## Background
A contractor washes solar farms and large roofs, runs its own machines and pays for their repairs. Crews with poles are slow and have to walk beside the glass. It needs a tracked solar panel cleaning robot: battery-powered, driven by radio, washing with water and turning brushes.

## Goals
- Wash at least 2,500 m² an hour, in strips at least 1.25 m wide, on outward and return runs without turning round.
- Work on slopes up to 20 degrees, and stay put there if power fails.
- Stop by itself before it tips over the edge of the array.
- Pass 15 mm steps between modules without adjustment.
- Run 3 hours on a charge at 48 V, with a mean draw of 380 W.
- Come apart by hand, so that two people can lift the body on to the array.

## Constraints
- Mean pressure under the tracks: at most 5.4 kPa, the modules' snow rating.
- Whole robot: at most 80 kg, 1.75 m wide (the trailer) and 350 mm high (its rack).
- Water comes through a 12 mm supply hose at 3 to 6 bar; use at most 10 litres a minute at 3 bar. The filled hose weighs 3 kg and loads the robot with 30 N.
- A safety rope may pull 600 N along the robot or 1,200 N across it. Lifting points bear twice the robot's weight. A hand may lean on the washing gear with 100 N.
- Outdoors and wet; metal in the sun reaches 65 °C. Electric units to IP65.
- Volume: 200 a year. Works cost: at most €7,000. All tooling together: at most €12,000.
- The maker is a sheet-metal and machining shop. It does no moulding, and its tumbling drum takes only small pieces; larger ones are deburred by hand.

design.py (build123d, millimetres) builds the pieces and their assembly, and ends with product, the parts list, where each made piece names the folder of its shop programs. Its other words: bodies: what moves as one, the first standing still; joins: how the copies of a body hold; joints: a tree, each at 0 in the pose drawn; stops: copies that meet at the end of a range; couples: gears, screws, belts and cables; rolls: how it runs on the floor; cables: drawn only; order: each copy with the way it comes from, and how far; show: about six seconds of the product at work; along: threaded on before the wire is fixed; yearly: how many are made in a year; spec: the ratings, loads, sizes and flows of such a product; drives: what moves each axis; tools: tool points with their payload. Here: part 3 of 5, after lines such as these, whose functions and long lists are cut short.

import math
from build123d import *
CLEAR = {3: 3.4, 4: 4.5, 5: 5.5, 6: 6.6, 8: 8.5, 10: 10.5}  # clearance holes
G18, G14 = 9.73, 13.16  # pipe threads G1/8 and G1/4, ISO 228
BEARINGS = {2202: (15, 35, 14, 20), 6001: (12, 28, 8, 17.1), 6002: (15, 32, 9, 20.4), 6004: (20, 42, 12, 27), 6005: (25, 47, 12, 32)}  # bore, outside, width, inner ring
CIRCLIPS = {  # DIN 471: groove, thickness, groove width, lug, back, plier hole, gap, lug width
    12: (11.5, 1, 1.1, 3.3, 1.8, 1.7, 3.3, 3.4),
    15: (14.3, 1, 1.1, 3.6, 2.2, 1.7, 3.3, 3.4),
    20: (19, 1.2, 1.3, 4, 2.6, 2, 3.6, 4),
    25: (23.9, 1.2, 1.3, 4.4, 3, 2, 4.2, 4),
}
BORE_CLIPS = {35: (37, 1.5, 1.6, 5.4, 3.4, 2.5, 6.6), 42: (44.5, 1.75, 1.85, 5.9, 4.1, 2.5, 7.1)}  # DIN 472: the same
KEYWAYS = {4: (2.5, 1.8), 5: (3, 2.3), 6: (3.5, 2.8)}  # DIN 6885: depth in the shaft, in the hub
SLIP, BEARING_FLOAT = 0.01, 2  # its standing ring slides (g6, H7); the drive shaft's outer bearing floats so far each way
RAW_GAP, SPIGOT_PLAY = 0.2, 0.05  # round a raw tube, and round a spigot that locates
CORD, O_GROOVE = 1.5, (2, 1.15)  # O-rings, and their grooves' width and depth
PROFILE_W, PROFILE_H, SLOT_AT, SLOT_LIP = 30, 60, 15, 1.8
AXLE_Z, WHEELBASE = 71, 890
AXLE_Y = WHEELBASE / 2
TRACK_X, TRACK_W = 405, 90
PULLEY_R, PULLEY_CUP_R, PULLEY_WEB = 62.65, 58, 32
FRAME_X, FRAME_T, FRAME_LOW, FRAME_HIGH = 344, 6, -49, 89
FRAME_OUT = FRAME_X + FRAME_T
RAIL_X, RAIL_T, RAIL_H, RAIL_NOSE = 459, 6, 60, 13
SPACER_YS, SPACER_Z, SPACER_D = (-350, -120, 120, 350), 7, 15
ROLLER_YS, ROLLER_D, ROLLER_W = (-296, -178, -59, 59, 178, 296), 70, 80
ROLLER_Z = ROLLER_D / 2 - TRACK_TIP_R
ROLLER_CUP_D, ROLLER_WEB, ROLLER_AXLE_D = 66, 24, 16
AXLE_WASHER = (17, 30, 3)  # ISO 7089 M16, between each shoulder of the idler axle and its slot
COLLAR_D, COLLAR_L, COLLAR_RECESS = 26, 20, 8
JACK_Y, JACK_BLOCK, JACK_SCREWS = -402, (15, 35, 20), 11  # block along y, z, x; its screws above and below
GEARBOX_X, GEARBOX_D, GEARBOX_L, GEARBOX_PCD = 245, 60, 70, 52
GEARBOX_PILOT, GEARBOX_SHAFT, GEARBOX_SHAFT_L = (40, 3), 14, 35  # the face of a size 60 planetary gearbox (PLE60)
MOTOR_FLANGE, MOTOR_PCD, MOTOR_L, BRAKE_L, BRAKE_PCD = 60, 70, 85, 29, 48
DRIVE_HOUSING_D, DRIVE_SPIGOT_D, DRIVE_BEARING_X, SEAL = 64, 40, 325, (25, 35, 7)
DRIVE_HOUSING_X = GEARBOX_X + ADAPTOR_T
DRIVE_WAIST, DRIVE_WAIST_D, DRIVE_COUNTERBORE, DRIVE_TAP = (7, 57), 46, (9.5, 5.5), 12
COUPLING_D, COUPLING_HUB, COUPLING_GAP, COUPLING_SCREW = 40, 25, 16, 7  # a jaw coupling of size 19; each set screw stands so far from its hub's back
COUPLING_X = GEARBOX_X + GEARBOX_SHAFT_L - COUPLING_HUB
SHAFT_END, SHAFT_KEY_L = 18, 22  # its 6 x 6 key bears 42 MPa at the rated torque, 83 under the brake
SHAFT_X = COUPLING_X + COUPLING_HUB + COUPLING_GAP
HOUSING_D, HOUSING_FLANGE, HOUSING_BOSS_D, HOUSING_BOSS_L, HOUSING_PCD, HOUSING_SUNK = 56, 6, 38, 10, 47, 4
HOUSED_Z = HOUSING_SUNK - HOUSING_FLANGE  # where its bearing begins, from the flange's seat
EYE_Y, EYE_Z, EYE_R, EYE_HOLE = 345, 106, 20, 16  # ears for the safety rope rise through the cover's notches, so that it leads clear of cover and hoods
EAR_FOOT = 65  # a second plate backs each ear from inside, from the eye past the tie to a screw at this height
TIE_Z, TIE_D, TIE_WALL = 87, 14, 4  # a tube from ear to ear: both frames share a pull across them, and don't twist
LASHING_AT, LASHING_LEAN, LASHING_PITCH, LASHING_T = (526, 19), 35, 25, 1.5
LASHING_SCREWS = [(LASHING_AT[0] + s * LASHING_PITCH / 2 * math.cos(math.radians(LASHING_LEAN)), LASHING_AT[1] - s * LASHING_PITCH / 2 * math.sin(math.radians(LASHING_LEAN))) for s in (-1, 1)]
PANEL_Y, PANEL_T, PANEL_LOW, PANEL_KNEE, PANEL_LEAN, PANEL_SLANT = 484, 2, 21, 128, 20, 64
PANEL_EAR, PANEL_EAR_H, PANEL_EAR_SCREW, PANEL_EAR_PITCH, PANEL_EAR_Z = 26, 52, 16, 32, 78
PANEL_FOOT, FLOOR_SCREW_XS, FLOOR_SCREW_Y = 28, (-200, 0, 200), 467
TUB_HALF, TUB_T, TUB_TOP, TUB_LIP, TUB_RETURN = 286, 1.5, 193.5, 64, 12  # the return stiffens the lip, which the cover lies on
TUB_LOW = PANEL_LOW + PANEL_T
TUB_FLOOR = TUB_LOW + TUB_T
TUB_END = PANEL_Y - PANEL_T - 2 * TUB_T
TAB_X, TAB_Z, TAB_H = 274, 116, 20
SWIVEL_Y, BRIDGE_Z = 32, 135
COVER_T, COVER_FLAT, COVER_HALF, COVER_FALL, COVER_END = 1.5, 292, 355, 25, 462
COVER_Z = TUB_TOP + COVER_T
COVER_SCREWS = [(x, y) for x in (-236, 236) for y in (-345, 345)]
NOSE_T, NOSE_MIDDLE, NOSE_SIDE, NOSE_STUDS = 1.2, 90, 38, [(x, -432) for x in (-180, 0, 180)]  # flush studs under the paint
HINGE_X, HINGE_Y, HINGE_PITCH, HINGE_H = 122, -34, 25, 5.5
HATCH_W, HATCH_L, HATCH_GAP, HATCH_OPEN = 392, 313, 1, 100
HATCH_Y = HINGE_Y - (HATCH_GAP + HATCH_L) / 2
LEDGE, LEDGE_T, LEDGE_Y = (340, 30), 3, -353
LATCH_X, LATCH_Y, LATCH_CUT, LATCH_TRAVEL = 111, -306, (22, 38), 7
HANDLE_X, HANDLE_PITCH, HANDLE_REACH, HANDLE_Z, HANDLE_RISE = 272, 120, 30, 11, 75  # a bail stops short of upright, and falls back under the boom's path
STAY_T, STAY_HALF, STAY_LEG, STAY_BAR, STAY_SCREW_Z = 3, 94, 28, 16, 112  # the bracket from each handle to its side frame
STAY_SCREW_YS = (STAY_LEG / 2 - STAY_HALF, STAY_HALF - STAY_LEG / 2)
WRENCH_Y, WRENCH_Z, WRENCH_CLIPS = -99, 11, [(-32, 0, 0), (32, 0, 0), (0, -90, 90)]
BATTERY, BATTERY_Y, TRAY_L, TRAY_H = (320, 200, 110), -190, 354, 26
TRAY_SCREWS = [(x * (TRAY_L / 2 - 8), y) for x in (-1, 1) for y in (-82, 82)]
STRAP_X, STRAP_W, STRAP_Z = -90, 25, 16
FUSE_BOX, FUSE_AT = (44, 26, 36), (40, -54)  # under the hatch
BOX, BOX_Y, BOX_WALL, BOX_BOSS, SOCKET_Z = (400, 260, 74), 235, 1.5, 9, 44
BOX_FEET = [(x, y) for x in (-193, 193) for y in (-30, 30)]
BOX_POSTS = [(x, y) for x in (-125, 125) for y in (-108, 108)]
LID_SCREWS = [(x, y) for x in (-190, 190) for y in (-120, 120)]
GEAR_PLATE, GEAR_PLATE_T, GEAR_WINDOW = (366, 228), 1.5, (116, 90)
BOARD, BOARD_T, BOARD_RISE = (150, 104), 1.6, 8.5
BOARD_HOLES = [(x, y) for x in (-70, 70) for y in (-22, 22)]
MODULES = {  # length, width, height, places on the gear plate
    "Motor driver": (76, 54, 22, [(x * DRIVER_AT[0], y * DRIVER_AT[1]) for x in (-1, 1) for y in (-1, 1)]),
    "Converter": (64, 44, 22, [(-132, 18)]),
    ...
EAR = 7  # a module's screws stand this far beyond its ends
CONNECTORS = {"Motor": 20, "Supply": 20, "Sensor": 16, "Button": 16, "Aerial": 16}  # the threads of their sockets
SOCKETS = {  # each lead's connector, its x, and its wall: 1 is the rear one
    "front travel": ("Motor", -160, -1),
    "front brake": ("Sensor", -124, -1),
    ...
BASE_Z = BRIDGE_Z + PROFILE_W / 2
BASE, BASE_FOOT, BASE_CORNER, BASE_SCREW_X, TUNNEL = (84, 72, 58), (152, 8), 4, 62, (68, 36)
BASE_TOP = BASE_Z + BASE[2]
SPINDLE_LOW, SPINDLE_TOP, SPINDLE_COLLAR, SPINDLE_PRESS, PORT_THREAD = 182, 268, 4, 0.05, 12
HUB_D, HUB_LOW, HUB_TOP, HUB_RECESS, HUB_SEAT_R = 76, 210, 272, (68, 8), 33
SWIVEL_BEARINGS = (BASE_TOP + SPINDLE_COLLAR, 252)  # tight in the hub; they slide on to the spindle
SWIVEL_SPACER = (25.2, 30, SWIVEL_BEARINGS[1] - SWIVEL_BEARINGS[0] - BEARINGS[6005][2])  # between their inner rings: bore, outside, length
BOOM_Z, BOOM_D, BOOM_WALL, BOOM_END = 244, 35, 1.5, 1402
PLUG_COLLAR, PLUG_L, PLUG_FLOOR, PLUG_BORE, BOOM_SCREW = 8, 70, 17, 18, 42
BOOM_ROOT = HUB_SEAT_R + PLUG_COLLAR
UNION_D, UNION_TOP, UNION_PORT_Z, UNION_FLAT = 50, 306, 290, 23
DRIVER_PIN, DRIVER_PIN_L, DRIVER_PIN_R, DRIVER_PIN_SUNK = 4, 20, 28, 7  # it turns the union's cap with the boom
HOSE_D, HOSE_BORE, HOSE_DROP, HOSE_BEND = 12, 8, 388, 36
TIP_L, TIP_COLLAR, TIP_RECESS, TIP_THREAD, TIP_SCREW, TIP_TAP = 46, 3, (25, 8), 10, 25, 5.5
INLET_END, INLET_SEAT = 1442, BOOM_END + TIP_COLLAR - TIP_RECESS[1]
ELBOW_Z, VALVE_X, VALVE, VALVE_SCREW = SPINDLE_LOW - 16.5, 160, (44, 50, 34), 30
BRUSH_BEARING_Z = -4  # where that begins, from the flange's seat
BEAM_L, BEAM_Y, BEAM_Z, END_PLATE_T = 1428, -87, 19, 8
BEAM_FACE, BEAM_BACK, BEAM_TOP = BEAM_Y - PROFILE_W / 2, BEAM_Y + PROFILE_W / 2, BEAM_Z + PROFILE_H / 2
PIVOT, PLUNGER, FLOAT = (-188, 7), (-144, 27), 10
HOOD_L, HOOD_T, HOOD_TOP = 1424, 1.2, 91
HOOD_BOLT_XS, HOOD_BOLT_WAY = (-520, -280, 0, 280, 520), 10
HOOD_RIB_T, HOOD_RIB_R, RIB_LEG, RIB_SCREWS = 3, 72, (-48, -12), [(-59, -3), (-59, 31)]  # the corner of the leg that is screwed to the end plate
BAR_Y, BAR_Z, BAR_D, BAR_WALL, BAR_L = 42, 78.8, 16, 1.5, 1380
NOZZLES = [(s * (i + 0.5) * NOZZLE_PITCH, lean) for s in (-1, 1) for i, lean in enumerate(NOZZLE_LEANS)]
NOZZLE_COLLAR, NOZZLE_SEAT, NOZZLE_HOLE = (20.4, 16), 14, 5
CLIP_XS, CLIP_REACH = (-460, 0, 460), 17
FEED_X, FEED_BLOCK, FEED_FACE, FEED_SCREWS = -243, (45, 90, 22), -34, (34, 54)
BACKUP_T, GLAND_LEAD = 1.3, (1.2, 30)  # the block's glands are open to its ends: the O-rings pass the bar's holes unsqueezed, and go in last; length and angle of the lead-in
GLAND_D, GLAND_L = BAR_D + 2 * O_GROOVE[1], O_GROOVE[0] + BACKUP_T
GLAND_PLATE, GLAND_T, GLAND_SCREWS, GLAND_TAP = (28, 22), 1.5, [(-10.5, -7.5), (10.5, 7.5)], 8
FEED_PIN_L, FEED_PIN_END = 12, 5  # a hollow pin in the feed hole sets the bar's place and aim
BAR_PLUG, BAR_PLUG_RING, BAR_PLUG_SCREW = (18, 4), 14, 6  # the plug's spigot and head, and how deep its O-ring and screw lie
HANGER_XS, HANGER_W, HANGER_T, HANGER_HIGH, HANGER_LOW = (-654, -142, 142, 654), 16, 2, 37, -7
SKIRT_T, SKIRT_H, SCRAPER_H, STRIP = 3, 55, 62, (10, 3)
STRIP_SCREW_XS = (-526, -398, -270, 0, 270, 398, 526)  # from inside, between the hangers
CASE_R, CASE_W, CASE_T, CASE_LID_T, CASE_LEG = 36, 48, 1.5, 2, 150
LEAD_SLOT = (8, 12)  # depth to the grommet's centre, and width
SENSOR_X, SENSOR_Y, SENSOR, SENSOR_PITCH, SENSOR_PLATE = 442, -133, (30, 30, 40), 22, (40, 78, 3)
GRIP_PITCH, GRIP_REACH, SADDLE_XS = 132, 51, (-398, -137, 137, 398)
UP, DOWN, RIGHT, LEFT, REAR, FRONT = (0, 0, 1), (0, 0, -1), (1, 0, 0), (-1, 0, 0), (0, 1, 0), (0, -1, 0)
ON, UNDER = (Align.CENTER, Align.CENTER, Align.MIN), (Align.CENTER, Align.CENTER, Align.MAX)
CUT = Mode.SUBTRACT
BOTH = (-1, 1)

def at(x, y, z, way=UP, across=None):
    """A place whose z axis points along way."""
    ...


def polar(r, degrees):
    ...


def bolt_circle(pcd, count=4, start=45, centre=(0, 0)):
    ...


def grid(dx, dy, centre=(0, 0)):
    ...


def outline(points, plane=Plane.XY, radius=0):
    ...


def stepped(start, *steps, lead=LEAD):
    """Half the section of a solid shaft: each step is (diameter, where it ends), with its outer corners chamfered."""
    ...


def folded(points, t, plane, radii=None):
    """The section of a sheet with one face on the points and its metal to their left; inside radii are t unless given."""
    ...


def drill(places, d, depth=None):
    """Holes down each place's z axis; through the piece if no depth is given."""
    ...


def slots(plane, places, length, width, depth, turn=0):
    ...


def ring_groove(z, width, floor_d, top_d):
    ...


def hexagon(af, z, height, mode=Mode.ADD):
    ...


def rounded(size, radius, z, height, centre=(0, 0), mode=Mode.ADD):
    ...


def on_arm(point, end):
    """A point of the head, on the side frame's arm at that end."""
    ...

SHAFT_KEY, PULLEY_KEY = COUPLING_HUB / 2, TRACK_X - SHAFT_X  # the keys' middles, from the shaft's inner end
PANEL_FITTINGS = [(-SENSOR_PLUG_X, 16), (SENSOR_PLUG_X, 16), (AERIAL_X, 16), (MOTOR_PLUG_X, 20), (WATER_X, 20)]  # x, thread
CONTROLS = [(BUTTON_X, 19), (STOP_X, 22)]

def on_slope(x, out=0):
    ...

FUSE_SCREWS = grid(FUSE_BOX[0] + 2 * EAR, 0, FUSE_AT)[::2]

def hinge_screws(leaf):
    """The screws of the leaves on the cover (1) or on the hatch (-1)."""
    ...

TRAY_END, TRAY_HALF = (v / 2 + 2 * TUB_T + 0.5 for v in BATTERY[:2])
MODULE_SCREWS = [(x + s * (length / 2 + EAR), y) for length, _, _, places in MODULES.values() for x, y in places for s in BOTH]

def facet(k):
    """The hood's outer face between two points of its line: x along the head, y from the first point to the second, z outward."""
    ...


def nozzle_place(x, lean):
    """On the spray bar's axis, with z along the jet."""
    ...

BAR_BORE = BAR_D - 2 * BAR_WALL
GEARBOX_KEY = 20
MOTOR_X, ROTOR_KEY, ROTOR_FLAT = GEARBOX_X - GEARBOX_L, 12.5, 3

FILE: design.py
def make_handle_post():
    rise = math.radians(HANDLE_RISE)
    stop = lambda up: (up * math.cos(rise) - 4) / math.sin(rise)  # the wall that the raised bail lies against
    with BuildPart() as post:
        revolve(stepped(0, (16, HANDLE_Z + 4), lead=1), Axis.Z)
        extrude(outline([(stop(-4), HANDLE_Z - 4), (12, HANDLE_Z - 4), (12, HANDLE_Z + 6), (stop(6), HANDLE_Z + 6)], Plane.XZ), 4.1, both=True, mode=CUT)
        drill([at(0, 0, HANDLE_Z, REAR)], 3.05)
        drill([at(0, 0, 0, DOWN)], 4, 6.6)
    return post.part


def make_handle_bail():
    half = HANDLE_PITCH / 2
    with BuildPart() as bail:
        with BuildLine() as path:
            FilletPolyline((0, -half), (HANDLE_REACH, -half), (HANDLE_REACH, half), (0, half), radius=14)
        with BuildSketch(Plane((0, -half, 0), z_dir=RIGHT)):
            Circle(4)
        sweep(path=path.line)
        with Locations(*[at(0, s * half, 0, REAR) for s in BOTH]):
            Cylinder(3.9, 7)
            Cylinder(1.5, 15)
    return bail.part


def make_wrench():
    with BuildPart() as wrench:
        revolve(stepped(-8, (16, 8), (10, 108), (20, 144), lead=1), Axis.Z)
        with Locations(at(0, 0, 0, RIGHT)):
            Cylinder(5, 220)
        hexagon(13.2, 144, -14, CUT)
    return wrench.part


def make_tool_clip():
    with BuildPart() as clip:
        with BuildSketch(Plane.YZ):
            Rectangle(14, 1.5, align=(Align.CENTER, Align.MIN))
            Rectangle(1.5, WRENCH_Z, align=(Align.CENTER, Align.MIN))
            with Locations((0, WRENCH_Z)):
                Circle(6.3)
                Circle(5, mode=CUT)
                Rectangle(9, 10, align=(Align.CENTER, Align.MIN), mode=CUT)
        extrude(amount=9, both=True)
    return clip.part


def make_head_handle():
    """Its feet stand on z = 0."""
    half = GRIP_PITCH / 2
    with BuildPart() as handle:
        with BuildLine(Plane.XZ) as path:
            FilletPolyline((-half, 4), (-half + 28, GRIP_REACH), (half - 28, GRIP_REACH), (half, 4), radius=14)
        with BuildSketch(Plane(path.line @ 0, z_dir=path.line % 0)):
            Circle(7.5)
        sweep(path=path.line)
        with Locations((-half, 0), (half, 0)):
            Cylinder(9, 14, align=ON)
        split(bisect_by=Plane.XY)
        drill([(s * half, 0, 62) for s in BOTH], 10.5, 50)
        drill([(s * half, 0, 12) for s in BOTH], CLEAR[5], 12)
    return handle.part


def make_saddle():
    with BuildPart() as saddle:
        extrude(folded([(-21, 0), (-7, 0), (-7, 20), (7, 20), (7, 0), (21, 0)], 2, Plane.YZ, [0.5, 4, 4, 0.5]), 5.5, both=True)
        drill([(0, s * SLOT_AT, 2) for s in BOTH], CLEAR[5], 2)
    return saddle.part


def make_lashing_eye():
    half = LASHING_PITCH / 2
    with BuildPart() as eye:
        extrude(folded([(-half - 4.5, 0), (-5, 0), (-5, 10), (5, 10), (5, 0), (half + 4.5, 0)], LASHING_T, Plane.XZ, [0.5, 2, 2, 0.5]), 5, both=True)
        fillet([e for e in eye.edges().filter_by(Axis.Z) if abs(e.center().X) > half], 4)
        drill([(s * half, 0, LASHING_T) for s in BOTH], CLEAR[4], LASHING_T)
    return eye.part


def make_pipe_clip():
    """The pipe's axis is x; the tab lies under the hood."""
    top = FEED_BLOCK[2] / 2
    with BuildPart() as clip:
        with BuildSketch(Plane.YZ):
            Circle(BAR_D / 2 + 2)
            with Locations((0, top)):
                Rectangle(CLIP_REACH + 6, 2, align=(Align.MAX, Align.MAX))
            Circle(BAR_D / 2, mode=CUT)
        extrude(amount=6, both=True)
        drill([(0, -CLIP_REACH)], CLEAR[4])
    return clip.part


TIE_MOUNT_H = 6


def make_tie_mount():
    with BuildPart() as mount:
        rounded((26, 12), 2, 0, TIE_MOUNT_H, (6, 0))
        rounded((3, 6), 0.5, 0, TIE_MOUNT_H, (13, 0), CUT)
        drill([(0, 0)], CLEAR[5])
    return mount.part


def make_edge_sensor():
    with BuildPart() as sensor:
        rounded(SENSOR, 2, 0, -SENSOR[2])
        drill([at(0, 0, -SENSOR[2], DOWN)], 22, 3)
        drill(grid(SENSOR_PITCH, SENSOR_PITCH), 3, 7)
    return sensor.part


# ======== Bought: water ========
def make_fitting(thread, tube, af, height):
    """A push-in fitting; its hexagon seats on z = 0."""
    with BuildPart() as fitting:
        revolve(stepped(-7, (thread, 0), (af - 0.4, height - 3), (tube + 4, height)), Axis.Z)
        hexagon(af, 0, 5.5)
        drill([(0, 0)], tube - 3.5)
        drill([(0, 0, height)], tube, height - 4)
    return fitting.part


def make_elbow():
    high = SPINDLE_LOW - ELBOW_Z
    with BuildPart() as elbow:
        revolve(stepped(-7, (G14, 0), (15, high + 9)), Axis.Z)
        hexagon(16, 0, 5.5)
        with Locations(at(0, 0, high, RIGHT)):
            Cylinder(8.5, 27, align=ON)
        drill([at(0, 0, -7, DOWN)], 7, high + 11)
        drill([at(27, 0, high, RIGHT)], 6.8, 27)
        drill([at(27, 0, high, RIGHT)], 10, 18)
    return elbow.part


def make_union_stem():
    port = UNION_PORT_Z - SPINDLE_TOP
    with BuildPart() as stem:
        revolve(stepped(-9, (G14, 0), (22, 6), (16, port + 9)), Axis.Z)
        hexagon(8.1, -9, 10, CUT)  # its key reaches up through the spindle
        drill([at(0, 0, -9, DOWN)], 8, port + 13)
        drill([at(0, 0, port, REAR)], 7)
    return stem.part


def make_union_cap():
    port, top = UNION_PORT_Z - SPINDLE_TOP, UNION_TOP - SPINDLE_TOP
    with BuildPart() as cap:
        revolve(stepped(6.2, (UNION_D, top), lead=0.6), Axis.Z)
        rounded((12, 14), 2, 6.2, 3, (0, -DRIVER_PIN_R + 2))  # the fork that takes the driver pin
        slots(Plane.XY.offset(9.2), [(0, -DRIVER_PIN_R - 3)], 11.6, DRIVER_PIN + 0.6, 3, 90)
        drill([at(0, 0, 6.2, DOWN)], 16.06, port + 3)
        ring_groove(port - 4, 8, 15, 24)
        drill([at(0, -UNION_D / 2, port, FRONT)], 24, UNION_D / 2 - UNION_FLAT)
        drill([at(0, -UNION_FLAT, port, FRONT)], G14, 8)
        drill([at(0, -UNION_FLAT, port, FRONT)], 7.5, UNION_FLAT)
    return cap.part

def make_boom_hose():
    start, rise = -UNION_FLAT - 4, UNION_PORT_Z - BOOM_Z
    swing = math.degrees(math.acos(1 - rise / (2 * HOSE_BEND)))
    with BuildPart() as hose:
        with BuildLine(Plane.YZ) as path:
            upper = Line((start, rise), (-HOSE_DROP, rise))
            down = JernArc(upper @ 1, upper % 1, HOSE_BEND, swing)
            level = JernArc(down @ 1, down % 1, HOSE_BEND, -swing)
            Line(level @ 1, (TIP_L + 4 - BOOM_END, 0))
        with BuildSketch(Plane((0, start, rise), z_dir=FRONT)):
            Circle(HOSE_D / 2)
            Circle(HOSE_BORE / 2, mode=CUT)
        sweep(path=path.line)
    return hose.part


def make_inlet_stem():  # the strainer's mesh is left out of its frame
    """The supply hose's push-in coupling grips the 12 mm stem; the hexagon seats on z = 0."""
    with BuildPart() as stem:
        revolve(stepped(-30, (10, -8), (G14, 0), (HOSE_D, INLET_END - INLET_SEAT)), Axis.Z)
        hexagon(17, 0, 7)
        drill([(0, 0)], HOSE_BORE)
        with Locations((0, 0, -19)):
            Box(12, 5, 17, mode=CUT)
    return stem.part


def make_valve():
    port, reach = ELBOW_Z - BASE_Z, VALVE[1] / 2 + 10
    with BuildPart() as valve:
        rounded(VALVE, 4, 0, VALVE[2])
        rounded((2 * VALVE_SCREW + 14, 16), 3, 0, 3, (0, SLOT_AT))
        with Locations(at(0, 0, port, REAR), at(-11, 0, port, FRONT), at(11, 0, port, FRONT)):
            Cylinder(8, reach, align=ON)
        drill([at(0, reach, port, REAR)], 10, 16)
        drill([at(s * 11, -reach, port, FRONT) for s in BOTH], 8, 16)
        drill([(s * VALVE_SCREW, SLOT_AT) for s in BOTH], CLEAR[5])
    return valve.part


NOZZLE_SHANK, NOZZLE_LUGS = (6, 5.5), (10, 2.5, 1.5)  # the tip's bayonet


def bayonet(z, mode=Mode.ADD):
    """The tip's shank under a seat at z; its lugs stop with the slit along the bar."""
    with Locations((0, 0, z)):
        Cylinder(NOZZLE_SHANK[0] / 2, NOZZLE_SHANK[1], align=UNDER, mode=mode)
    rounded(NOZZLE_LUGS, 0.5, z - NOZZLE_SHANK[1], NOZZLE_LUGS[2], mode=mode)


def make_nozzle_collar():  # its O-ring and the bayonet's entry are left out
    """The spray bar's axis is x. The spigot stands in the bar's hole, and sets the jet's place and aim."""
    d, length = NOZZLE_COLLAR
    with BuildPart() as collar:
        with BuildSketch(Plane.YZ):
            Circle(d / 2)
            Rectangle(BAR_D - 1.2, d, align=(Align.CENTER, Align.MAX), mode=CUT)
        extrude(amount=length / 2, both=True)
        Cylinder(7, NOZZLE_SEAT, align=ON)
        drill([at(0, 0, 0, RIGHT)], BAR_D)
        with Locations((0, 0, BAR_BORE / 2 - 1)):
            Cylinder((NOZZLE_HOLE - SPIGOT_PLAY) / 2, BAR_WALL + 1, align=ON)
        drill([(0, 0)], 3.5)
        bayonet(NOZZLE_SEAT, CUT)
    return collar.part


def make_nozzle():
    with BuildPart() as nozzle:
        revolve(stepped(0, (13, 4), (7.5, 10)), Axis.Z)
        bayonet(0)
        rounded((20, 2.5), 1, 0, 4)  # finger wings
        drill([at(0, 0, -NOZZLE_SHANK[1], DOWN)], 3.5, 13)
        drill([(0, 0)], 0.8)
        with Locations((0, 0, 10)):
            Box(8, 1.4, 2.4, mode=CUT)
    return nozzle.part


# ======== Bought: electrics ========
PLUG_L_OF = {16: 44, 20: 60}  # how far a plug reaches from its panel, by the socket's thread
SOCKET_DEPTH, BUTTON_DEPTH = 20, 36


def make_socket(thread, bore=0):
    with BuildPart() as socket:
        revolve(stepped(-SOCKET_DEPTH, (thread - 3, -12), (thread, 0), (thread + 5, 3), (thread - 4, 12)), Axis.Z)
        if bore:
            drill([(0, 0)], bore)
    return socket.part


def make_plug(thread, bore=0):
    length = PLUG_L_OF[thread]
    with BuildPart() as plug:
        revolve(stepped(3.5, (1.2 * thread - 2, 18), (thread - 4, 0.72 * length), (1.3 * thread - 5, length), lead=1), Axis.Z)
        drill([at(0, 0, 3.5, DOWN)], thread - 4, 8.5)
        if bore:
            drill([(0, 0)], bore)
    return plug.part


def make_aerial():
    with BuildPart() as aerial:
        revolve(stepped(-SOCKET_DEPTH, (8, -12), (16, 0), (21, 3), (16, 16), (11, 32), (15, PLUG_L_OF[16]), lead=1), Axis.Z)
    return aerial.part


def make_switch_body(thread, collar, height):
    with BuildPart() as body:
        revolve(stepped(-BUTTON_DEPTH, (thread - 2, -13), (thread, 0), (collar, height)), Axis.Z)
        drill([(0, 0, height)], 14.6, height + 8)
    return body.part


def make_switch_head(travel, *steps):
    with BuildPart() as head:
        revolve(stepped(travel - 8, *steps, lead=1), Axis.Z)
    return head.part


def make_grommet(cable=8, lip=1.5):
    groove = LEAD_SLOT[1] + 0.06
    with BuildPart() as grommet:
        revolve(stepped(-lip, (groove + 2 * lip, 0), (groove, CASE_T), (groove + 2 * lip, CASE_T + lip), lead=0.4), Axis.Z)
        drill([(0, 0)], cable + 0.2)
    return grommet.part


SOCKET_PLACES = [(kind, at(x, s * BOX[1] / 2, SOCKET_Z, (0, s, 0))) for kind, x, s in SOCKETS.values()]
BOX_RIM, BOX_STUD = BOX[2] - BOX_WALL, 11


def make_control_box():
    with BuildPart() as box:
        rounded(BOX, 10, 0, BOX_RIM)
        rounded([v - 2 * BOX_WALL for v in BOX], 10 - BOX_WALL, BOX_WALL, BOX_RIM - 2 * BOX_WALL, mode=CUT)
        rounded([v - 12 for v in BOX], 8, BOX_WALL, BOX_RIM, mode=CUT)
        with Locations(*[(x, y, BOX_RIM) for x, y in LID_SCREWS]):
            Cylinder(9, 12, align=UNDER)
        with Locations(*BOX_FEET):
            Cylinder(6, BOX_BOSS, align=ON)
        with Locations(*BOX_POSTS):
            Cylinder(2, BOX_STUD, align=ON)
        drill([(x, y, BOX_RIM) for x, y in LID_SCREWS], 4, 10)
        drill([at(x, y, 0, DOWN) for x, y in BOX_FEET], 5, BOX_BOSS - 1.5)
        for kind, place in SOCKET_PLACES:
            drill([place], CONNECTORS[kind] + 0.3, BOX_WALL)
    return box.part


def make_box_lid():
    with BuildPart() as lid:
        rounded(BOX, 10, BOX_RIM, BOX_WALL)
        drill(LID_SCREWS, CLEAR[4])
    return lid.part


def make_module(name):
    """A potted unit with two screw ears."""
    length, width, height = MODULES.get(name, FUSE_BOX)[:3]
    with BuildPart() as module:
        rounded((length, width), 3, 0, height)
        rounded((length + 2 * EAR + 10, 14), 3, 0, 3)
        if name == "Motor driver":
            rounded((30, 32), 1, height, 14)  # terminals
        drill([(s * (length / 2 + EAR), 0) for s in BOTH], CLEAR[4])
    return module.part


BATTERY_PLUG = (130, 70)


def make_battery():
    length, width, height = BATTERY
    with BuildPart() as battery:
        Box(*BATTERY, align=ON)
        fillet(battery.edges().filter_by(Axis.X), 5)
        extrude(folded([(-55, height), (-55, height + 18), (55, height + 18), (55, height)], 6, Plane.XZ), 10, both=True)  # handle
        rounded((44, 26), 3, height, 1.5, (110, -50))  # charge display
        rounded((16, 22), 2, height, 4, (110, 30))  # switch
        with Locations((BATTERY_PLUG[0], width / 2, BATTERY_PLUG[1])):
            Box(26, 28, 14, mode=CUT)
    return battery.part


def make_battery_plug():
    with BuildPart() as plug:
        Box(26.06, 14.06, 14, align=UNDER)
        rounded((34, 20), 4, 0, 32)
    return plug.part


def make_strap():
    side, top, low = BATTERY[1] / 2, TUB_T + BATTERY[2], STRAP_Z - 0.6
    with BuildPart() as strap:
        extrude(folded([(-TRAY_HALF - 2, low), (-side, low), (-side, top), (side, top), (side, low), (TRAY_HALF + 2, low)], 1.2, Plane.YZ, [0.6, 5, 5, 0.6]), STRAP_W / 2, both=True)
        with Locations(*[(0, s * (TRAY_HALF + 2), STRAP_Z) for s in BOTH]):
            Box(STRAP_W, 4, 10)
        rounded((STRAP_W + 6, 44), 3, top + 0.6, 7)  # cam buckle
    return strap.part


# ======== Putting it together: each copy gets its place, its body and its step in the order of assembly ========
# Every screw without a lock nut goes in with medium thread locker.
# The bearings' outer rings in boom hub, rollers and idlers go in with bearing retaining compound.
PLACES, BODIES = {}, {"frame": []}
JOINS, JOINTS, STOPS, COUPLES, DRIVES, CABLES = [], [], [], [], [], []
HALF_TURN = Rot(0, 0, 180)


class Bench:
    """The steps that build one group, with places given from its own origin."""

    def __init__(self, origin=Location(), body="frame"):
        self.origin, self.body, self.steps = origin, body, []

    def aside(self, shift=Location(), body=None):
        return Bench(self.origin * shift, body or self.body)

    def point(self, *xyz):
        return [round(v, 3) for v in (self.origin * Pos(*xyz)).position]

    def way(self, xyz, place=Location()):
        turned = self.origin * place
        return [round(v, 4) for v in (turned * Pos(*xyz)).position - turned.position]

    def copy(self, piece, place, body=None):
        PLACES.setdefault(piece, []).append(self.origin * place)
        BODIES.setdefault(body or self.body, []).append(name := f"{piece}-{len(PLACES[piece])}")
        return name

    def step(self, names, way, travel, **words):
        self.steps.append({"put": names, **({"from": way, "travel": travel} if self.steps and not words else words)})
        return names

    def put(self, piece, *places, way=None, travel=40, body=None, **words):
        """Copies of one piece; each comes in along its own z axis unless way is given."""
        names, by_way = [self.copy(piece, place, body) for place in places], {}
        for name, place in zip(names, places):
            by_way.setdefault(tuple(self.way(way) if way else self.way(UP, place)), []).append(name)
        for direction, some in by_way.items():
            self.step(some, list(direction), travel, **words)
        return names if len(names) > 1 else names[0]

    def screw(self, piece, *places):
        return self.put(piece, *places, travel=int(piece.rpartition("x")[2]) + 5)

    def unit(self, parts, place, way=UP, travel=40, **words):
        """The parts of one bought unit, each with its body; way is the unit's own."""
        return self.step([self.copy(piece, place, body) for piece, body in parts.items()], self.way(way, place), travel, **words)

    def mount(self, name, group, way, travel):
        self.steps.append({"group": name, "steps": group.steps})
        self.step(["@" + name], self.way(way), travel)

    def bearing(self, size, place, way, inner, outer, travel=60):
        return self.unit({f"Inner ring {size}": inner, f"Outer ring {size}": outer}, place, way, travel)

    def joint(self, name, point, axis, on=None, kind="hinge", **words):
        JOINTS.append({"name": name, "type": kind, "on": on or self.body, "moves": name, "at": self.point(*point), "axis": self.way(axis), **words})

    def cable(self, d, finish, *corners, bodies=None):
        """A lead through these corners, rounded to 3.3 diameters; bodies: the body that carries each corner."""
        points, bodies, through = [Vector(c) for c in corners], bodies or [self.body] * len(corners), []
        ways = [(b - a).normalized() for a, b in zip(points, points[1:])]
        for p, body, a, b in zip(points, bodies, [ways[0], *ways], [*ways, ways[-1]]):
            back = 3.3 * d * math.tan(math.radians(a.get_angle(b) / 2))
            through += [[body, self.point(*q), self.way(w)] for q, w in ([(p - a * back, a), (p + b * back, b)] if back > 0.1 else [(p, a)])]
        CABLES.append({"d": d, "finish": finish, "through": through})


def join(how, piece, *others):
    JOINS.extend([piece, other, how] for other in others)


def above(place, points, z=0, way=UP):
    return [place * at(x, y, z, way) for x, y in points]


def key_place(d, z, width):
    return Pos(d / 2 - KEYWAYS[width][0], 0, z)


def slot_nuts(places, grip):
    """The nuts for screws that bear grip above a profile's face."""
    return [place * Pos(0, 0, -grip - SLOT_LIP) for place in places]


def wheel_on_bearings(bench, piece, size, web, body, place):
    """A wheel with a bearing pressed into each side of its web."""
    wheel = bench.aside(place, body)
    hub = wheel.put(piece, Location())
    rings = [wheel.bearing(size, Pos(0, 0, z), way, "frame", body) for z, way in ((-web / 2, DOWN), (web / 2 - BEARINGS[size][2], UP))]
    join("press", hub, *[outer for _, outer in rings])
    return wheel, hub


def floating_bearing(bench, shaft, place, turning, standing):
    """The bearing is pressed on its shaft, and the housing slides over it."""
    inner, _ = bench.bearing(6002, place * Pos(0, 0, HOUSED_Z - BEARING_FLOAT), UP, turning, standing)
    join("press", shaft, inner)
    bench.put("Bearing housing", place, body=standing)


def fixed_bearing(bench, shaft, place, turning, standing):
    """Each ring stands between a shoulder and a circlip."""
    housed = bench.aside(place, standing)
    housing = housed.put("Brush housing", Location())
    inner, _ = housed.bearing(2202, Pos(0, 0, BRUSH_BEARING_Z), DOWN, turning, standing)
    join("snap", housing, housed.put("Bore circlip 35", Pos(0, 0, BRUSH_BEARING_Z - BORE_CLIPS[35][1]), way=DOWN))
    bench.mount(f"{shaft.lower()} bearing", housed, Bench(place).way(UP), 60)
    join("press", shaft, inner)
    join("snap", shaft, bench.put("Circlip 15", place * Pos(0, 0, BRUSH_BEARING_Z + BEARINGS[2202][2]), body=turning))


def tensioner(bench, x, way):
    face = at(x, 0, 0, way)
    s = way[0]
    bench.put("Axle collar", face * Pos(-AXLE_Y, 0, 0))
    bench.screw("Button screw M8x30", face * Pos(-AXLE_Y, 0, COLLAR_L))
    block, jack, middle = bench.aside(), bench.aside(), x + s * JACK_BLOCK[2] / 2
    block.put("Jack block", face * Pos(JACK_Y, 0, 0))
    jack.put("Jack screw", at(middle, COLLAR_D / 2 + 50 - AXLE_Y, 0, REAR, UP))
    jack.put("Nut M8", at(middle, JACK_Y + JACK_BLOCK[0] / 2, 0, REAR, UP), way=FRONT, travel=50)
    block.mount(f"jack screw {len(PLACES['Jack screw'])}", jack, REAR, 45)
    bench.mount(f"jack {len(PLACES['Jack screw'])}", block, way, 30)
    bench.screw("Cap screw M5x25", *above(face, [(JACK_Y, k * JACK_SCREWS) for k in BOTH], JACK_BLOCK[2]))


def travel_drive(track, side):
    """Housing, shaft, coupling, gearbox, motor and brake: built on the bench, and screwed to the side frame as one."""
    drive, rotor, axis = f"{side} track", f"{side} rotor", at(0, AXLE_Y, 0, RIGHT)
    on = lambda x: axis * Pos(0, 0, x)
    housed = track.aside()
    housing = housed.put("Drive housing", on(DRIVE_HOUSING_X))
    inner, _ = housed.bearing(6004, on(DRIVE_BEARING_X), DOWN, drive, "frame", 90)
    join("snap", housing, housed.put("Bore circlip 42", on(DRIVE_BEARING_X - BORE_CLIPS[42][1]), way=LEFT, travel=80))
    seal = housed.put("Shaft seal", on(FRAME_OUT - SEAL[2]))
    keyed = track.aside(body=drive)
    shaft = keyed.put("Drive shaft", on(SHAFT_X))
    keyed.put("Key 6x28", on(SHAFT_X) * key_place(20, PULLEY_KEY, 6), way=REAR)
    housed.mount(f"{side} shaft", keyed, RIGHT, 70)
    join("snap", shaft, housed.put("Circlip 20", on(DRIVE_BEARING_X - CIRCLIPS[20][1]), way=LEFT, travel=80, body=drive))
    housed.put("Key 6x22", on(SHAFT_X) * key_place(SHAFT_END, SHAFT_KEY, 6), way=LEFT, travel=80, body=drive)
    hub = on(SHAFT_X + COUPLING_HUB) * Rot(180, 0, 0)
    housed.put("Shaft hub", hub, travel=90, body=drive)
    housed.put("Set screw", hub * at(0, (SHAFT_END - SLIP) / 2 + 6, COUPLING_SCREW, REAR), travel=25, body=drive)
    housed.screw("Button screw M5x8", hub * at(0, DRIVE_HOUSING_D / 2, COUPLING_SCREW, REAR))
    join("press", housing, seal)
    join("press", shaft, inner)

    geared, tail = track.aside(), on(MOTOR_X - MOTOR_L)
    _, output, sun = geared.unit({"Gearbox housing": "frame", "Gearbox output": drive, "Gearbox input": rotor}, on(GEARBOX_X))
    geared.put("Key 5x25", on(GEARBOX_X) * key_place(GEARBOX_SHAFT, GEARBOX_KEY, 5), way=REAR, body=drive)
    geared.put("Gearbox adaptor", on(GEARBOX_X))
    geared.put("Coupling hub", on(COUPLING_X), body=drive)
    geared.put("Set screw", on(COUPLING_X) * at(0, GEARBOX_SHAFT / 2 - 0.01 + 6, COUPLING_SCREW, REAR), travel=20, body=drive)
    geared.put("Coupling spider", on(COUPLING_X + COUPLING_HUB), body=drive)
    motor = track.aside()
    case, spindle = motor.unit({"Travel motor case": "frame", "Travel motor rotor": rotor}, on(MOTOR_X))
    motor.put("Key 4x14", on(MOTOR_X) * key_place(11, ROTOR_KEY, 4), way=REAR, body=rotor)
    geared.mount(f"{side} motor", motor, LEFT, 40)
    geared.screw("Cap screw M4x16", *above(on(MOTOR_X), bolt_circle(MOTOR_PCD), -8, DOWN))
    geared.put("Brake O-ring", tail * Pos(0, 0, -O_GROOVE[1] / 2), way=LEFT, travel=20)
    geared.unit({"Brake body": "frame", "Brake disc": rotor}, tail, DOWN)
    geared.screw("Cap screw M3x35", *above(tail, bolt_circle(BRAKE_PCD, 3, 0), -BRAKE_L, DOWN))
    geared.mount(f"{side} drive housing", housed, RIGHT, 60)
    geared.screw("Cap screw M5x100", *above(on(FRAME_X - DRIVE_COUNTERBORE[1]), bolt_circle(GEARBOX_PCD)))
    track.mount(f"{side} drive", geared, LEFT, 140)
    track.screw("Button screw M5x16", *above(on(FRAME_OUT), bolt_circle(GEARBOX_PCD, 4, 0)))
    pulley = track.put("Drive pulley", on(TRACK_X), travel=120, body=drive)
    join("snap", shaft, track.put("Circlip 20", on(TRACK_X + PULLEY_WEB / 2), travel=60, body=drive))

    track.joint(drive, (TRACK_X, AXLE_Y, 0), RIGHT)
    track.joint(rotor, (MOTOR_X, AXLE_Y, 0), RIGHT)
    COUPLES.append({"follows": rotor, "drive": drive, "ratio": 30, "between": [sun, output], "unit": True})
    DRIVES.append({"joint": drive, "by": [case, spindle], "rated": 15, "peak": 38, "speed": 600, "brake": True})  # 0.64 N m at 3000 rpm, 30:1, 80 %
    return shaft, pulley


def track_unit(robot, side, turn):
    track, drive = robot.aside(turn * Pos(0, 0, AXLE_Z)), f"{side} track"
    inside, outside = at(FRAME_X, 0, 0, LEFT), at(FRAME_OUT, 0, 0, RIGHT)
    frame = track.put("Side frame", at(FRAME_X, 0, 0, RIGHT))
    shaft, pulley = travel_drive(track, side)
    track.put("Ear plate", *[at(FRAME_X - FRAME_T, end * EYE_Y, 0, RIGHT) for end in BOTH], way=LEFT)
    track.screw("Button screw M5x12", *above(outside, [(end * EYE_Y, EAR_FOOT) for end in BOTH]))
    wheels = {}
    for k, y in enumerate(ROLLER_YS, 1):
        name, axle = f"{side} roller {k}", track.aside(at(0, y, ROLLER_Z, RIGHT))
        pin = axle.put("Roller axle", Pos(0, 0, FRAME_OUT))
        wheel, wheels[name] = wheel_on_bearings(axle, "Roller", 6001, ROLLER_WEB, name, Pos(0, 0, TRACK_X))
        axle.mount(name, wheel, UP, 70)
        join("snap", pin, axle.put("Circlip 12", Pos(0, 0, TRACK_X + ROLLER_WEB / 2)))
        track.mount(f"{name} on its axle", axle, RIGHT, 110)
        track.joint(name, (TRACK_X, y, ROLLER_Z), RIGHT)
    track.put("Rail spacer", *above(outside, [(y, SPACER_Z) for y in SPACER_YS]), travel=120)
    track.screw("Button screw M8x20", *[at(FRAME_X, y, z, LEFT) for y, z in [(y, ROLLER_Z) for y in ROLLER_YS] + [(y, SPACER_Z) for y in SPACER_YS]])

    name, axle = f"{side} idler", track.aside(at(0, -AXLE_Y, 0, RIGHT))
    pin = axle.put("Idler axle", Pos(0, 0, FRAME_OUT))
    wheel, wheels[name] = wheel_on_bearings(axle, "Idler pulley", 6004, PULLEY_WEB, name, Pos(0, 0, TRACK_X))
    axle.mount(name, wheel, UP, 120)
    join("snap", pin, *axle.put("Circlip 20", *[at(0, 0, TRACK_X + s * PULLEY_WEB / 2, (0, 0, s)) for s in BOTH], travel=60))
    axle.put("Axle washer", at(0, 0, FRAME_OUT + AXLE_WASHER[2], DOWN), at(0, 0, RAIL_X - AXLE_WASHER[2]), travel=20)
    track.mount(f"{name} on its axle", axle, RIGHT, 140)
    track.joint(name, (TRACK_X, -AXLE_Y, 0), RIGHT)
    tensioner(track, FRAME_X, LEFT)
    for end in BOTH:
        pivot = outside * Pos(*on_arm(PIVOT, end))
        track.put("Pivot spool", pivot)
        track.put("Shoulder screw", pivot)
        track.put("Nut M8", at(FRAME_X, *on_arm(PIVOT, end), LEFT), travel=15)
        track.put("Lashing eye", at(FRAME_X, end * LASHING_AT[0], LASHING_AT[1], LEFT, (0, *polar(1, -end * LASHING_LEAN))), travel=15)
        track.screw("Button screw M4x6", *[at(FRAME_X - LASHING_T, end * y, z, LEFT) for y, z in LASHING_SCREWS])
    robot.mount(f"{side} side", track, Bench(turn).way(RIGHT), 300)

    track.steps = robot.steps
    hand = Bench(turn).way(REAR)[1]  # 1 on the right, -1 on the left
    track.screw("Button screw M8x20", *above(outside, [(hand * SWIVEL_Y + s * SLOT_AT, BRIDGE_Z - AXLE_Z) for s in BOTH]))
    track.screw("Button screw M8x30", *above(outside, [(end * EYE_Y, TIE_Z) for end in BOTH]))
    track.screw("Button screw M6x8", *above(inside, grid(2 * (PANEL_Y + PANEL_EAR_SCREW), PANEL_EAR_PITCH, (0, AXLE_Z - PANEL_EAR_Z)), PANEL_T))
    belt, _ = track.unit({"Track belt": "frame", "Track tread": "frame"}, at(TRACK_X, -hand * AXLE_Y, 0, (hand, 0, 0), (0, hand, 0)), in_place="wound")
    floating_bearing(track, shaft, at(RAIL_X, AXLE_Y, 0, RIGHT), drive, "frame")
    rail = at(RAIL_X + RAIL_T, 0, 0, RIGHT)
    track.put("Outer rail", at(RAIL_X, 0, 0, RIGHT))
    track.screw("Button screw M8x20", *above(rail, [(y, SPACER_Z) for y in SPACER_YS]))
    track.screw("Cap screw M4x12", *above(rail, bolt_circle(HOUSING_PCD, centre=(AXLE_Y, 0))))
    tensioner(track, RAIL_X + RAIL_T, RIGHT)
    COUPLES.extend({"follows": name, "drive": drive, "between": [wheel, pulley], "belt": belt} for name, wheel in wheels.items())
    return frame, pulley


def end_wall(robot, end, turn):
    wall = robot.aside(turn * Pos(0, PANEL_Y, 0))
    wall.put(f"{end.title()} panel", Location())
    for piece, (x, thread) in zip(("Sensor socket", "Sensor socket", "Aerial", "Motor socket", "Water coupling"), PANEL_FITTINGS):
        wall.put(piece, on_slope(x))
        wall.put(f"Panel nut M{thread}", on_slope(x, -PANEL_T) * Rot(180, 0, 0))
    if end == "front":
        for name, (x, thread), travel in zip(("Power button", "Stop button"), CONTROLS, (2.5, 5)):
            place = on_slope(x)
            wall.unit({f"{name} body": "frame", f"{name} head": name.lower()}, place, travel=50)
            wall.put(f"Panel nut M{thread}", on_slope(x, -PANEL_T) * Rot(180, 0, 0), travel=50)
            wall.aside(place).joint(name.lower(), (0, 0, 0), DOWN, kind="slide", range=[0, travel])
    wall.screw("Button screw M5x16", at(0, 0, TAB_Z, REAR))
    wall.put("Tie mount", at(0, -PANEL_T, TAB_Z, FRONT))
    wall.put("Lock nut M5", at(0, -PANEL_T - TIE_MOUNT_H, TAB_Z, FRONT))
    robot.mount(f"{end} wall", wall, Bench(turn).way(REAR), 70)
    wall.steps = robot.steps
    wall.screw("Button screw M5x10", *[at(s * TAB_X, 0, TAB_Z, REAR) for s in BOTH], *[at(x, FLOOR_SCREW_Y - PANEL_Y, PANEL_LOW, DOWN) for x in FLOOR_SCREW_XS])


def chassis(robot):
    tub = robot.put("Tub", Location())
    nuts = [at(x, y, TUB_FLOOR) for x, y in [(x, end * FLOOR_SCREW_Y) for x in FLOOR_SCREW_XS for end in BOTH]]
    nuts += [at(x, y, TUB_TOP - TUB_T, DOWN) for x, y in COVER_SCREWS]
    nuts += [at(x, y, TAB_Z, (0, -math.copysign(1, y), 0)) for x, y in grid(2 * TAB_X, 2 * (TUB_END + TUB_T))]
    join("press", tub, *robot.put("Clinch nut M5", *nuts, travel=10))
    join("press", tub, *robot.put("Clinch nut M4", *above(Location(), FUSE_SCREWS, TUB_LOW, DOWN), travel=10))
    end_wall(robot, "rear", Location())
    end_wall(robot, "front", HALF_TURN)
    bridge = robot.aside()
    bridge.put("Bridge", at(0, SWIVEL_Y, BRIDGE_Z, RIGHT, UP))
    bridge.put("Slot nut", *slot_nuts(BASE_SCREWS, BASE_FOOT[1]), *slot_nuts(VALVE_SCREWS, 3), way=RIGHT, travel=440)
    robot.mount("bridge", bridge, RIGHT, 720)


def cross_ties(robot):
    """They pass through the tub's slots; the rear one lies over the control box."""
    robot.put("Cross tie", *[at(0, end * EYE_Y, AXLE_Z + TIE_Z, RIGHT) for end in BOTH], travel=720)


BASE_SCREWS = above(Pos(0, SWIVEL_Y, BASE_Z), grid(2 * BASE_SCREW_X, 2 * SLOT_AT), BASE_FOOT[1])
VALVE_SCREWS = above(Pos(VALVE_X, SWIVEL_Y, BASE_Z), [(s * VALVE_SCREW, SLOT_AT) for s in BOTH], 3)
PLATE_Z = BOX_WALL + GEAR_PLATE_T


def electrics(robot):
    """The box is wired and shut on the bench: every lead plugs into it from outside."""
    origin = Pos(0, BOX_Y, TUB_FLOOR)
    box = robot.aside(origin)
    box.put("Control box", Location())
    gear = box.aside()
    plate = gear.put("Gear plate", Pos(0, 0, BOX_WALL))
    join("press", plate, *gear.put("Board standoff", *above(Location(), BOARD_HOLES, BOX_WALL), way=DOWN, travel=15))
    join("press", plate, *gear.put("Plate stud", *above(Location(), MODULE_SCREWS, BOX_WALL), way=DOWN, travel=15))
    gear.put("Controller board", Pos(0, 0, PLATE_Z + BOARD_RISE))
    gear.screw("Button screw M3x8", *above(Location(), BOARD_HOLES, PLATE_Z + BOARD_RISE + BOARD_T))
    for name, (*_, places) in MODULES.items():  # heat paste lies under the drivers, the converter and the plate
        gear.put(name, *above(Location(), places, PLATE_Z), travel=50)
    gear.put("Lock nut M4", *above(Location(), MODULE_SCREWS, PLATE_Z + 3), travel=15)
    box.mount("gear plate", gear, UP, 90)
    box.put("Lock nut M4", *above(Location(), BOX_POSTS, PLATE_Z), travel=15)
    for kind, place in SOCKET_PLACES:
        box.put(f"{kind} socket", place, travel=25)
        box.put(f"Panel nut M{CONNECTORS[kind]}", place * at(0, 0, -BOX_WALL, DOWN), travel=20)
    box.put("Box lid", Location())
    box.screw("Button screw M4x10", *above(Location(), LID_SCREWS, BOX[2]))
    robot.mount("control box", box, UP, 190)
    robot.screw("Button screw M5x8", *above(Pos(0, BOX_Y, 0), BOX_FEET, TUB_LOW, DOWN))
    for (kind, place), (*_, wall) in zip(SOCKET_PLACES, SOCKETS.values()):
        robot.put(f"{kind} plug", origin * place, travel=15, **({"path": [[0, -BOX[1] / 2, 0], [0, 0, TUB_TOP]]} if wall < 0 else {}))  # the front ones pass under the bridge
    robot.put("Fuse holder", Pos(*FUSE_AT, TUB_FLOOR), travel=190)
    robot.screw("Button screw M4x8", *above(Location(), FUSE_SCREWS, TUB_FLOOR + 3))


def battery_bay(robot):
    bay = robot.aside(Pos(0, BATTERY_Y, TUB_FLOOR))
    tray = bay.put("Battery tray", Location())
    join("press", tray, *bay.put("Clinch nut M5", *above(Location(), TRAY_SCREWS, TUB_T), travel=10))
    robot.mount("battery tray", bay, UP, 190)
    bay.steps = robot.steps
    bay.screw("Button screw M5x8", *above(Location(), TRAY_SCREWS, -TUB_T, DOWN))
    battery = bay.put("Battery", Pos(0, 0, TUB_T), travel=190)
    join("rests", battery, tray)
    join("tie", bay.put("Battery strap", Pos(STRAP_X, 0, 0), in_place="threaded"), tray, battery)
    join("press", battery, bay.put("Battery plug", at(BATTERY_PLUG[0], BATTERY[1] / 2, TUB_T + BATTERY_PLUG[1], REAR), travel=20))  # a two-pole plug, held by its contacts and a thumb latch


def swivel(robot):
    post = robot.aside(Pos(0, SWIVEL_Y, 0))
    base = post.put("Swivel base", Pos(0, 0, BASE_Z))
    spindle = post.put("Spindle", Pos(0, 0, BASE_TOP))
    join("snap", spindle, post.put("Circlip 25", at(0, 0, BASE_Z + TUNNEL[1], DOWN)))
    wheel = post.aside(body="boom")
    hub = wheel.put("Boom hub", Pos(0, 0, BOOM_Z))
    _, lower = wheel.bearing(6005, Pos(0, 0, SWIVEL_BEARINGS[0]), DOWN, "frame", "boom")
    wheel.put("Bearing spacer", Pos(0, 0, SWIVEL_BEARINGS[1] - SWIVEL_SPACER[2]), travel=60, body="frame")
    _, upper = wheel.bearing(6005, Pos(0, 0, SWIVEL_BEARINGS[1]), UP, "frame", "boom")
    join("press", hub, wheel.put("Driver pin", Pos(0, -DRIVER_PIN_R, HUB_TOP - HUB_RECESS[1] - DRIVER_PIN_SUNK)))
    post.mount("hub", wheel, UP, 70)
    join("snap", spindle, post.put("Circlip 25", Pos(0, 0, SWIVEL_BEARINGS[1] + BEARINGS[6005][2])))
    post.unit({"Union stem": "frame", "Union cap": "boom"}, Pos(0, 0, SPINDLE_TOP))
    post.put("Elbow", at(0, 0, SPINDLE_LOW, DOWN, REAR))
    join("press", spindle, base)
    join("press", hub, lower, upper)
    robot.mount("swivel", post, UP, 60)
    robot.screw("Button screw M5x16", *BASE_SCREWS)
    robot.put("Water valve", Pos(VALVE_X, SWIVEL_Y, BASE_Z), travel=60)
    robot.screw("Button screw M5x10", *VALVE_SCREWS)
    post.joint("boom", (0, 0, BOOM_Z), UP)


def boom(robot):
    arm = robot.aside(Pos(0, SWIVEL_Y, BOOM_Z), "boom")
    arm.steps = robot.steps
    out = lambda y: at(0, -y, 0, FRONT)
    arm.put("Boom plug", out(HUB_SEAT_R))
    arm.screw("Cap screw M10x30", out(HUB_SEAT_R + PLUG_FLOOR))
    arm.put("Boom", out(BOOM_ROOT), travel=90)
    arm.screw("Button screw M5x8", *[at(s * BOOM_D / 2, -BOOM_ROOT - BOOM_SCREW, 0, (s, 0, 0)) for s in BOTH])
    fitting = arm.put("Union fitting", at(0, -UNION_FLAT, UNION_PORT_Z - BOOM_Z, FRONT))
    hose = arm.put("Boom hose", Location(), in_place="threaded")
    inlet = arm.aside()
    inlet.put("Boom tip", out(BOOM_END))
    inner = inlet.put("Union fitting", at(0, TIP_L - BOOM_END, 0, REAR))
    inlet.put("Inlet stem", out(INLET_SEAT), travel=45)
    arm.mount("inlet", inlet, FRONT, 90)
    arm.screw("Button screw M4x6", at(0, TIP_SCREW - BOOM_END, -BOOM_D / 2, DOWN))
    join("press", hose, fitting, inner)  # the collets of push-in fittings

def cover(robot):
    top = robot.aside(Pos(0, 0, COVER_Z))
    sheet = top.put("Cover", Location())
    ledge = top.put("Hatch ledge", Pos(0, LEDGE_Y, -COVER_T), way=DOWN)
    join("weld", sheet, ledge)  # spot welds
    nose = top.aside()
    join("press", nose.put("Nose", Pos(0, -COVER_END, 0)), *nose.put("Nose stud", *above(Location(), NOSE_STUDS, NOSE_T, DOWN), way=UP, travel=15))
    top.mount("nose", nose, UP, 45)
    top.put("Lock nut M4", *above(Location(), NOSE_STUDS, -COVER_T, DOWN), travel=15)
    for side, turn in (("right", Location()), ("left", HALF_TURN)):
        grip, name = top.aside(turn * Pos(HANDLE_X, 0, 0)), f"{side} handle"
        posts = [grip.copy("Handle post", Pos(0, s * HANDLE_PITCH / 2, 0)) for s in BOTH]
        bail = grip.copy("Handle bail", Pos(0, 0, HANDLE_Z), name)
        top.step([*posts, bail], list(UP), 30)
        grip.joint(name, (0, 0, HANDLE_Z), FRONT, range=[0, HANDLE_RISE])
        stay = robot.aside(turn)
        join("press", stay.put("Handle bracket", Location()), *stay.put("Clinch nut M5", *[at(FRAME_X - STAY_T, y, STAY_SCREW_Z, LEFT) for y in STAY_SCREW_YS], travel=10))
        top.mount(f"{side} handle bracket", stay, DOWN, 30)
    top.screw("Button screw M4x10", *above(Location(), grid(2 * HANDLE_X, HANDLE_PITCH), -COVER_T - STAY_T, DOWN))

    lid = top.aside(body="hatch")
    lid.steps = top.steps
    hatch = lid.put("Hatch", Pos(0, HATCH_Y, 0))
    for side, s in (("left", -1), ("right", 1)):
        place, name = Pos(s * LATCH_X, LATCH_Y, 0), f"{side} latch"
        body, bolt = lid.unit({"Latch body": "hatch", "Latch bolt": name}, place, DOWN)
        join("press", body, lid.put("Latch bezel", place))  # it snaps on
        lid.joint(name, (s * LATCH_X, LATCH_Y, -7), REAR, kind="slide", range=[0, LATCH_TRAVEL], holds_by=[body, bolt])
    clips = lid.put("Tool clip", *[Pos(x, WRENCH_Y + y, 0) * Rot(0, 0, turn) for x, y, turn in WRENCH_CLIPS])
    join("glue", hatch, *clips)
    wrench = lid.put("Wrench", at(0, WRENCH_Y, WRENCH_Z, FRONT), way=UP)
    join("snap", wrench, *clips)
    leaves = [top.unit({"Hinge fixed leaf": "frame", "Hinge moving leaf": "hatch"}, Pos(s * HINGE_X, HINGE_Y, 0)) for s in BOTH]
    for leaf, body in ((1, "frame"), (-1, "hatch")):
        top.put("Hinge screw", *above(Location(), hinge_screws(leaf), 5), travel=17, body=body)
        top.put("Lock nut M4", *above(Location(), hinge_screws(leaf), -COVER_T, DOWN), travel=15, body=body)
    top.joint("hatch", (0, HINGE_Y, HINGE_H), LEFT, range=[0, HATCH_OPEN], holds_by=leaves[0], after={"boom": 180, "left latch": LATCH_TRAVEL, "right latch": LATCH_TRAVEL})
    STOPS.append({"joint": "hatch", "at": 0, "between": [hatch, ledge]})
    robot.mount("cover", top, UP, 160)
    robot.screw("Button screw M5x10", *above(Location(), COVER_SCREWS, COVER_Z))
    robot.screw("Button screw M5x12", *[at(s * FRAME_OUT, y, STAY_SCREW_Z, (s, 0, 0)) for s in BOTH for y in STAY_SCREW_YS])


def spray_bar(hood):
    """Nothing on it is bonded: O-rings seal the feed block, the nozzles' saddles and the plugs. The feed's rings are renewed with the block in place."""
    spray = hood.aside(Pos(0, BAR_Y, BAR_Z))
    bar = spray.put("Spray bar", Location())
    for s in BOTH:
        plug = spray.aside(at(s * BAR_L / 2, 0, 0, (s, 0, 0)))
        plug.put("Bar plug", Location())
        plug.put("Plug O-ring", Pos(0, 0, -BAR_PLUG_RING), way=DOWN, travel=10)
        spray.mount(f"bar plug {len(PLACES['Bar plug'])}", plug, (s, 0, 0), 25)
    slide = lambda piece, place, s: spray.put(piece, place, way=(s, 0, 0), travel=round(BAR_L / 2 - s * place.position.X) + 40)  # on from one end of the bar
    block = slide("Feed block", Pos(FEED_X, 0, 0), -1)
    join("press", spray.put("Feed pin", at(FEED_X, -FEED_PIN_END, 0, FRONT), travel=80), block, bar)
    for s in BOTH:
        out, x = (s, 0, 0), FEED_X + s * FEED_BLOCK[0] / 2
        slide("Feed O-ring", at(x - s * (GLAND_L - O_GROOVE[0] / 2), 0, 0, out), s)
        slide("Backup ring", at(x - s * BACKUP_T, 0, 0, out), s)
        slide("Gland plate", at(x + s * GLAND_T / 2, 0, 0, RIGHT), s)
        spray.screw("Button screw M3x8", *[at(x + s * GLAND_T, y, z, out) for y, z in GLAND_SCREWS])
    spray.put("Feed fitting", at(FEED_X, FEED_FACE - BAR_Y, 0, FRONT), travel=15)
    for x in sorted(CLIP_XS, key=abs):
        join("clamp", bar, slide("Pipe clip", Pos(x, 0, 0), -1 if x < 0 else 1))
    for place in [nozzle_place(*n) for n in NOZZLES]:
        collar, _ = spray.step([spray.copy("Nozzle collar", place), spray.copy("Nozzle", place * Pos(0, 0, NOZZLE_SEAT))], spray.way(UP, place), 20)
        join("snap", bar, collar)
    spray.screw("Button screw M3x8", *[at(s * (BAR_L / 2 - BAR_PLUG_SCREW), 0, -BAR_D / 2, DOWN) for s in BOTH])
    return spray


def hood_group(head, end):
    hood = head.aside()
    sheet = hood.put("Hood", Location())
    join("press", sheet, *hood.put("Clinch nut M5", *[at(x, BEAM_BACK + HOOD_T, BEAM_Z, REAR) for x in HOOD_BOLT_XS], travel=10))
    for s in BOTH:
        rib = hood.put("Hood rib", at(s * BEAM_L / 2 - HOOD_RIB_T * (s > 0), 0, 0, RIGHT), way=(s, 0, 0))
        join("weld", sheet, rib)  # TIG, stitched
        join("press", rib, *hood.put("Clinch nut M5", *[at(s * (BEAM_L / 2 - HOOD_RIB_T), y, z, (-s, 0, 0)) for y, z in RIB_SCREWS], travel=10))
    hood.mount(f"{end} spray bar", spray_bar(hood), DOWN, 130)
    clips = [(x, BAR_Y - CLIP_REACH) for x in CLIP_XS]
    hood.screw("Button screw M4x10", *above(Location(), grid(*FEED_SCREWS, (FEED_X, 0)) + clips, HOOD_TOP))
    hood.put("Lock nut M4", *above(Location(), clips, HOOD_TOP - HOOD_T - 2, DOWN), travel=15)
    side = facet(0).location
    hood.put("Skirt hanger", *above(side, [(x, 0) for x in HANGER_XS], -HOOD_T), way=tuple(-facet(0).z_dir), travel=10)
    hood.screw("Button screw M4x10", *above(side, [(x, HANGER_HIGH) for x in HANGER_XS]))
    hood.put("Scraper" if end == "rear" else "Bristle skirt", side)
    hood.put("Clamp strip", side * Pos(0, HANGER_LOW, SKIRT_T))
    hood.screw("Button screw M4x16", *above(side, [(x, HANGER_LOW) for x in HANGER_XS], SKIRT_T + STRIP[1]))
    hood.screw("Button screw M3x8", *above(side, [(x, HANGER_LOW) for x in STRIP_SCREW_XS], -HOOD_T, DOWN))
    hood.put("Lock nut M4", *above(side, [(x, y) for x in HANGER_XS for y in (HANGER_HIGH, HANGER_LOW)], -HOOD_T - HANGER_T, DOWN), travel=15)
    return hood
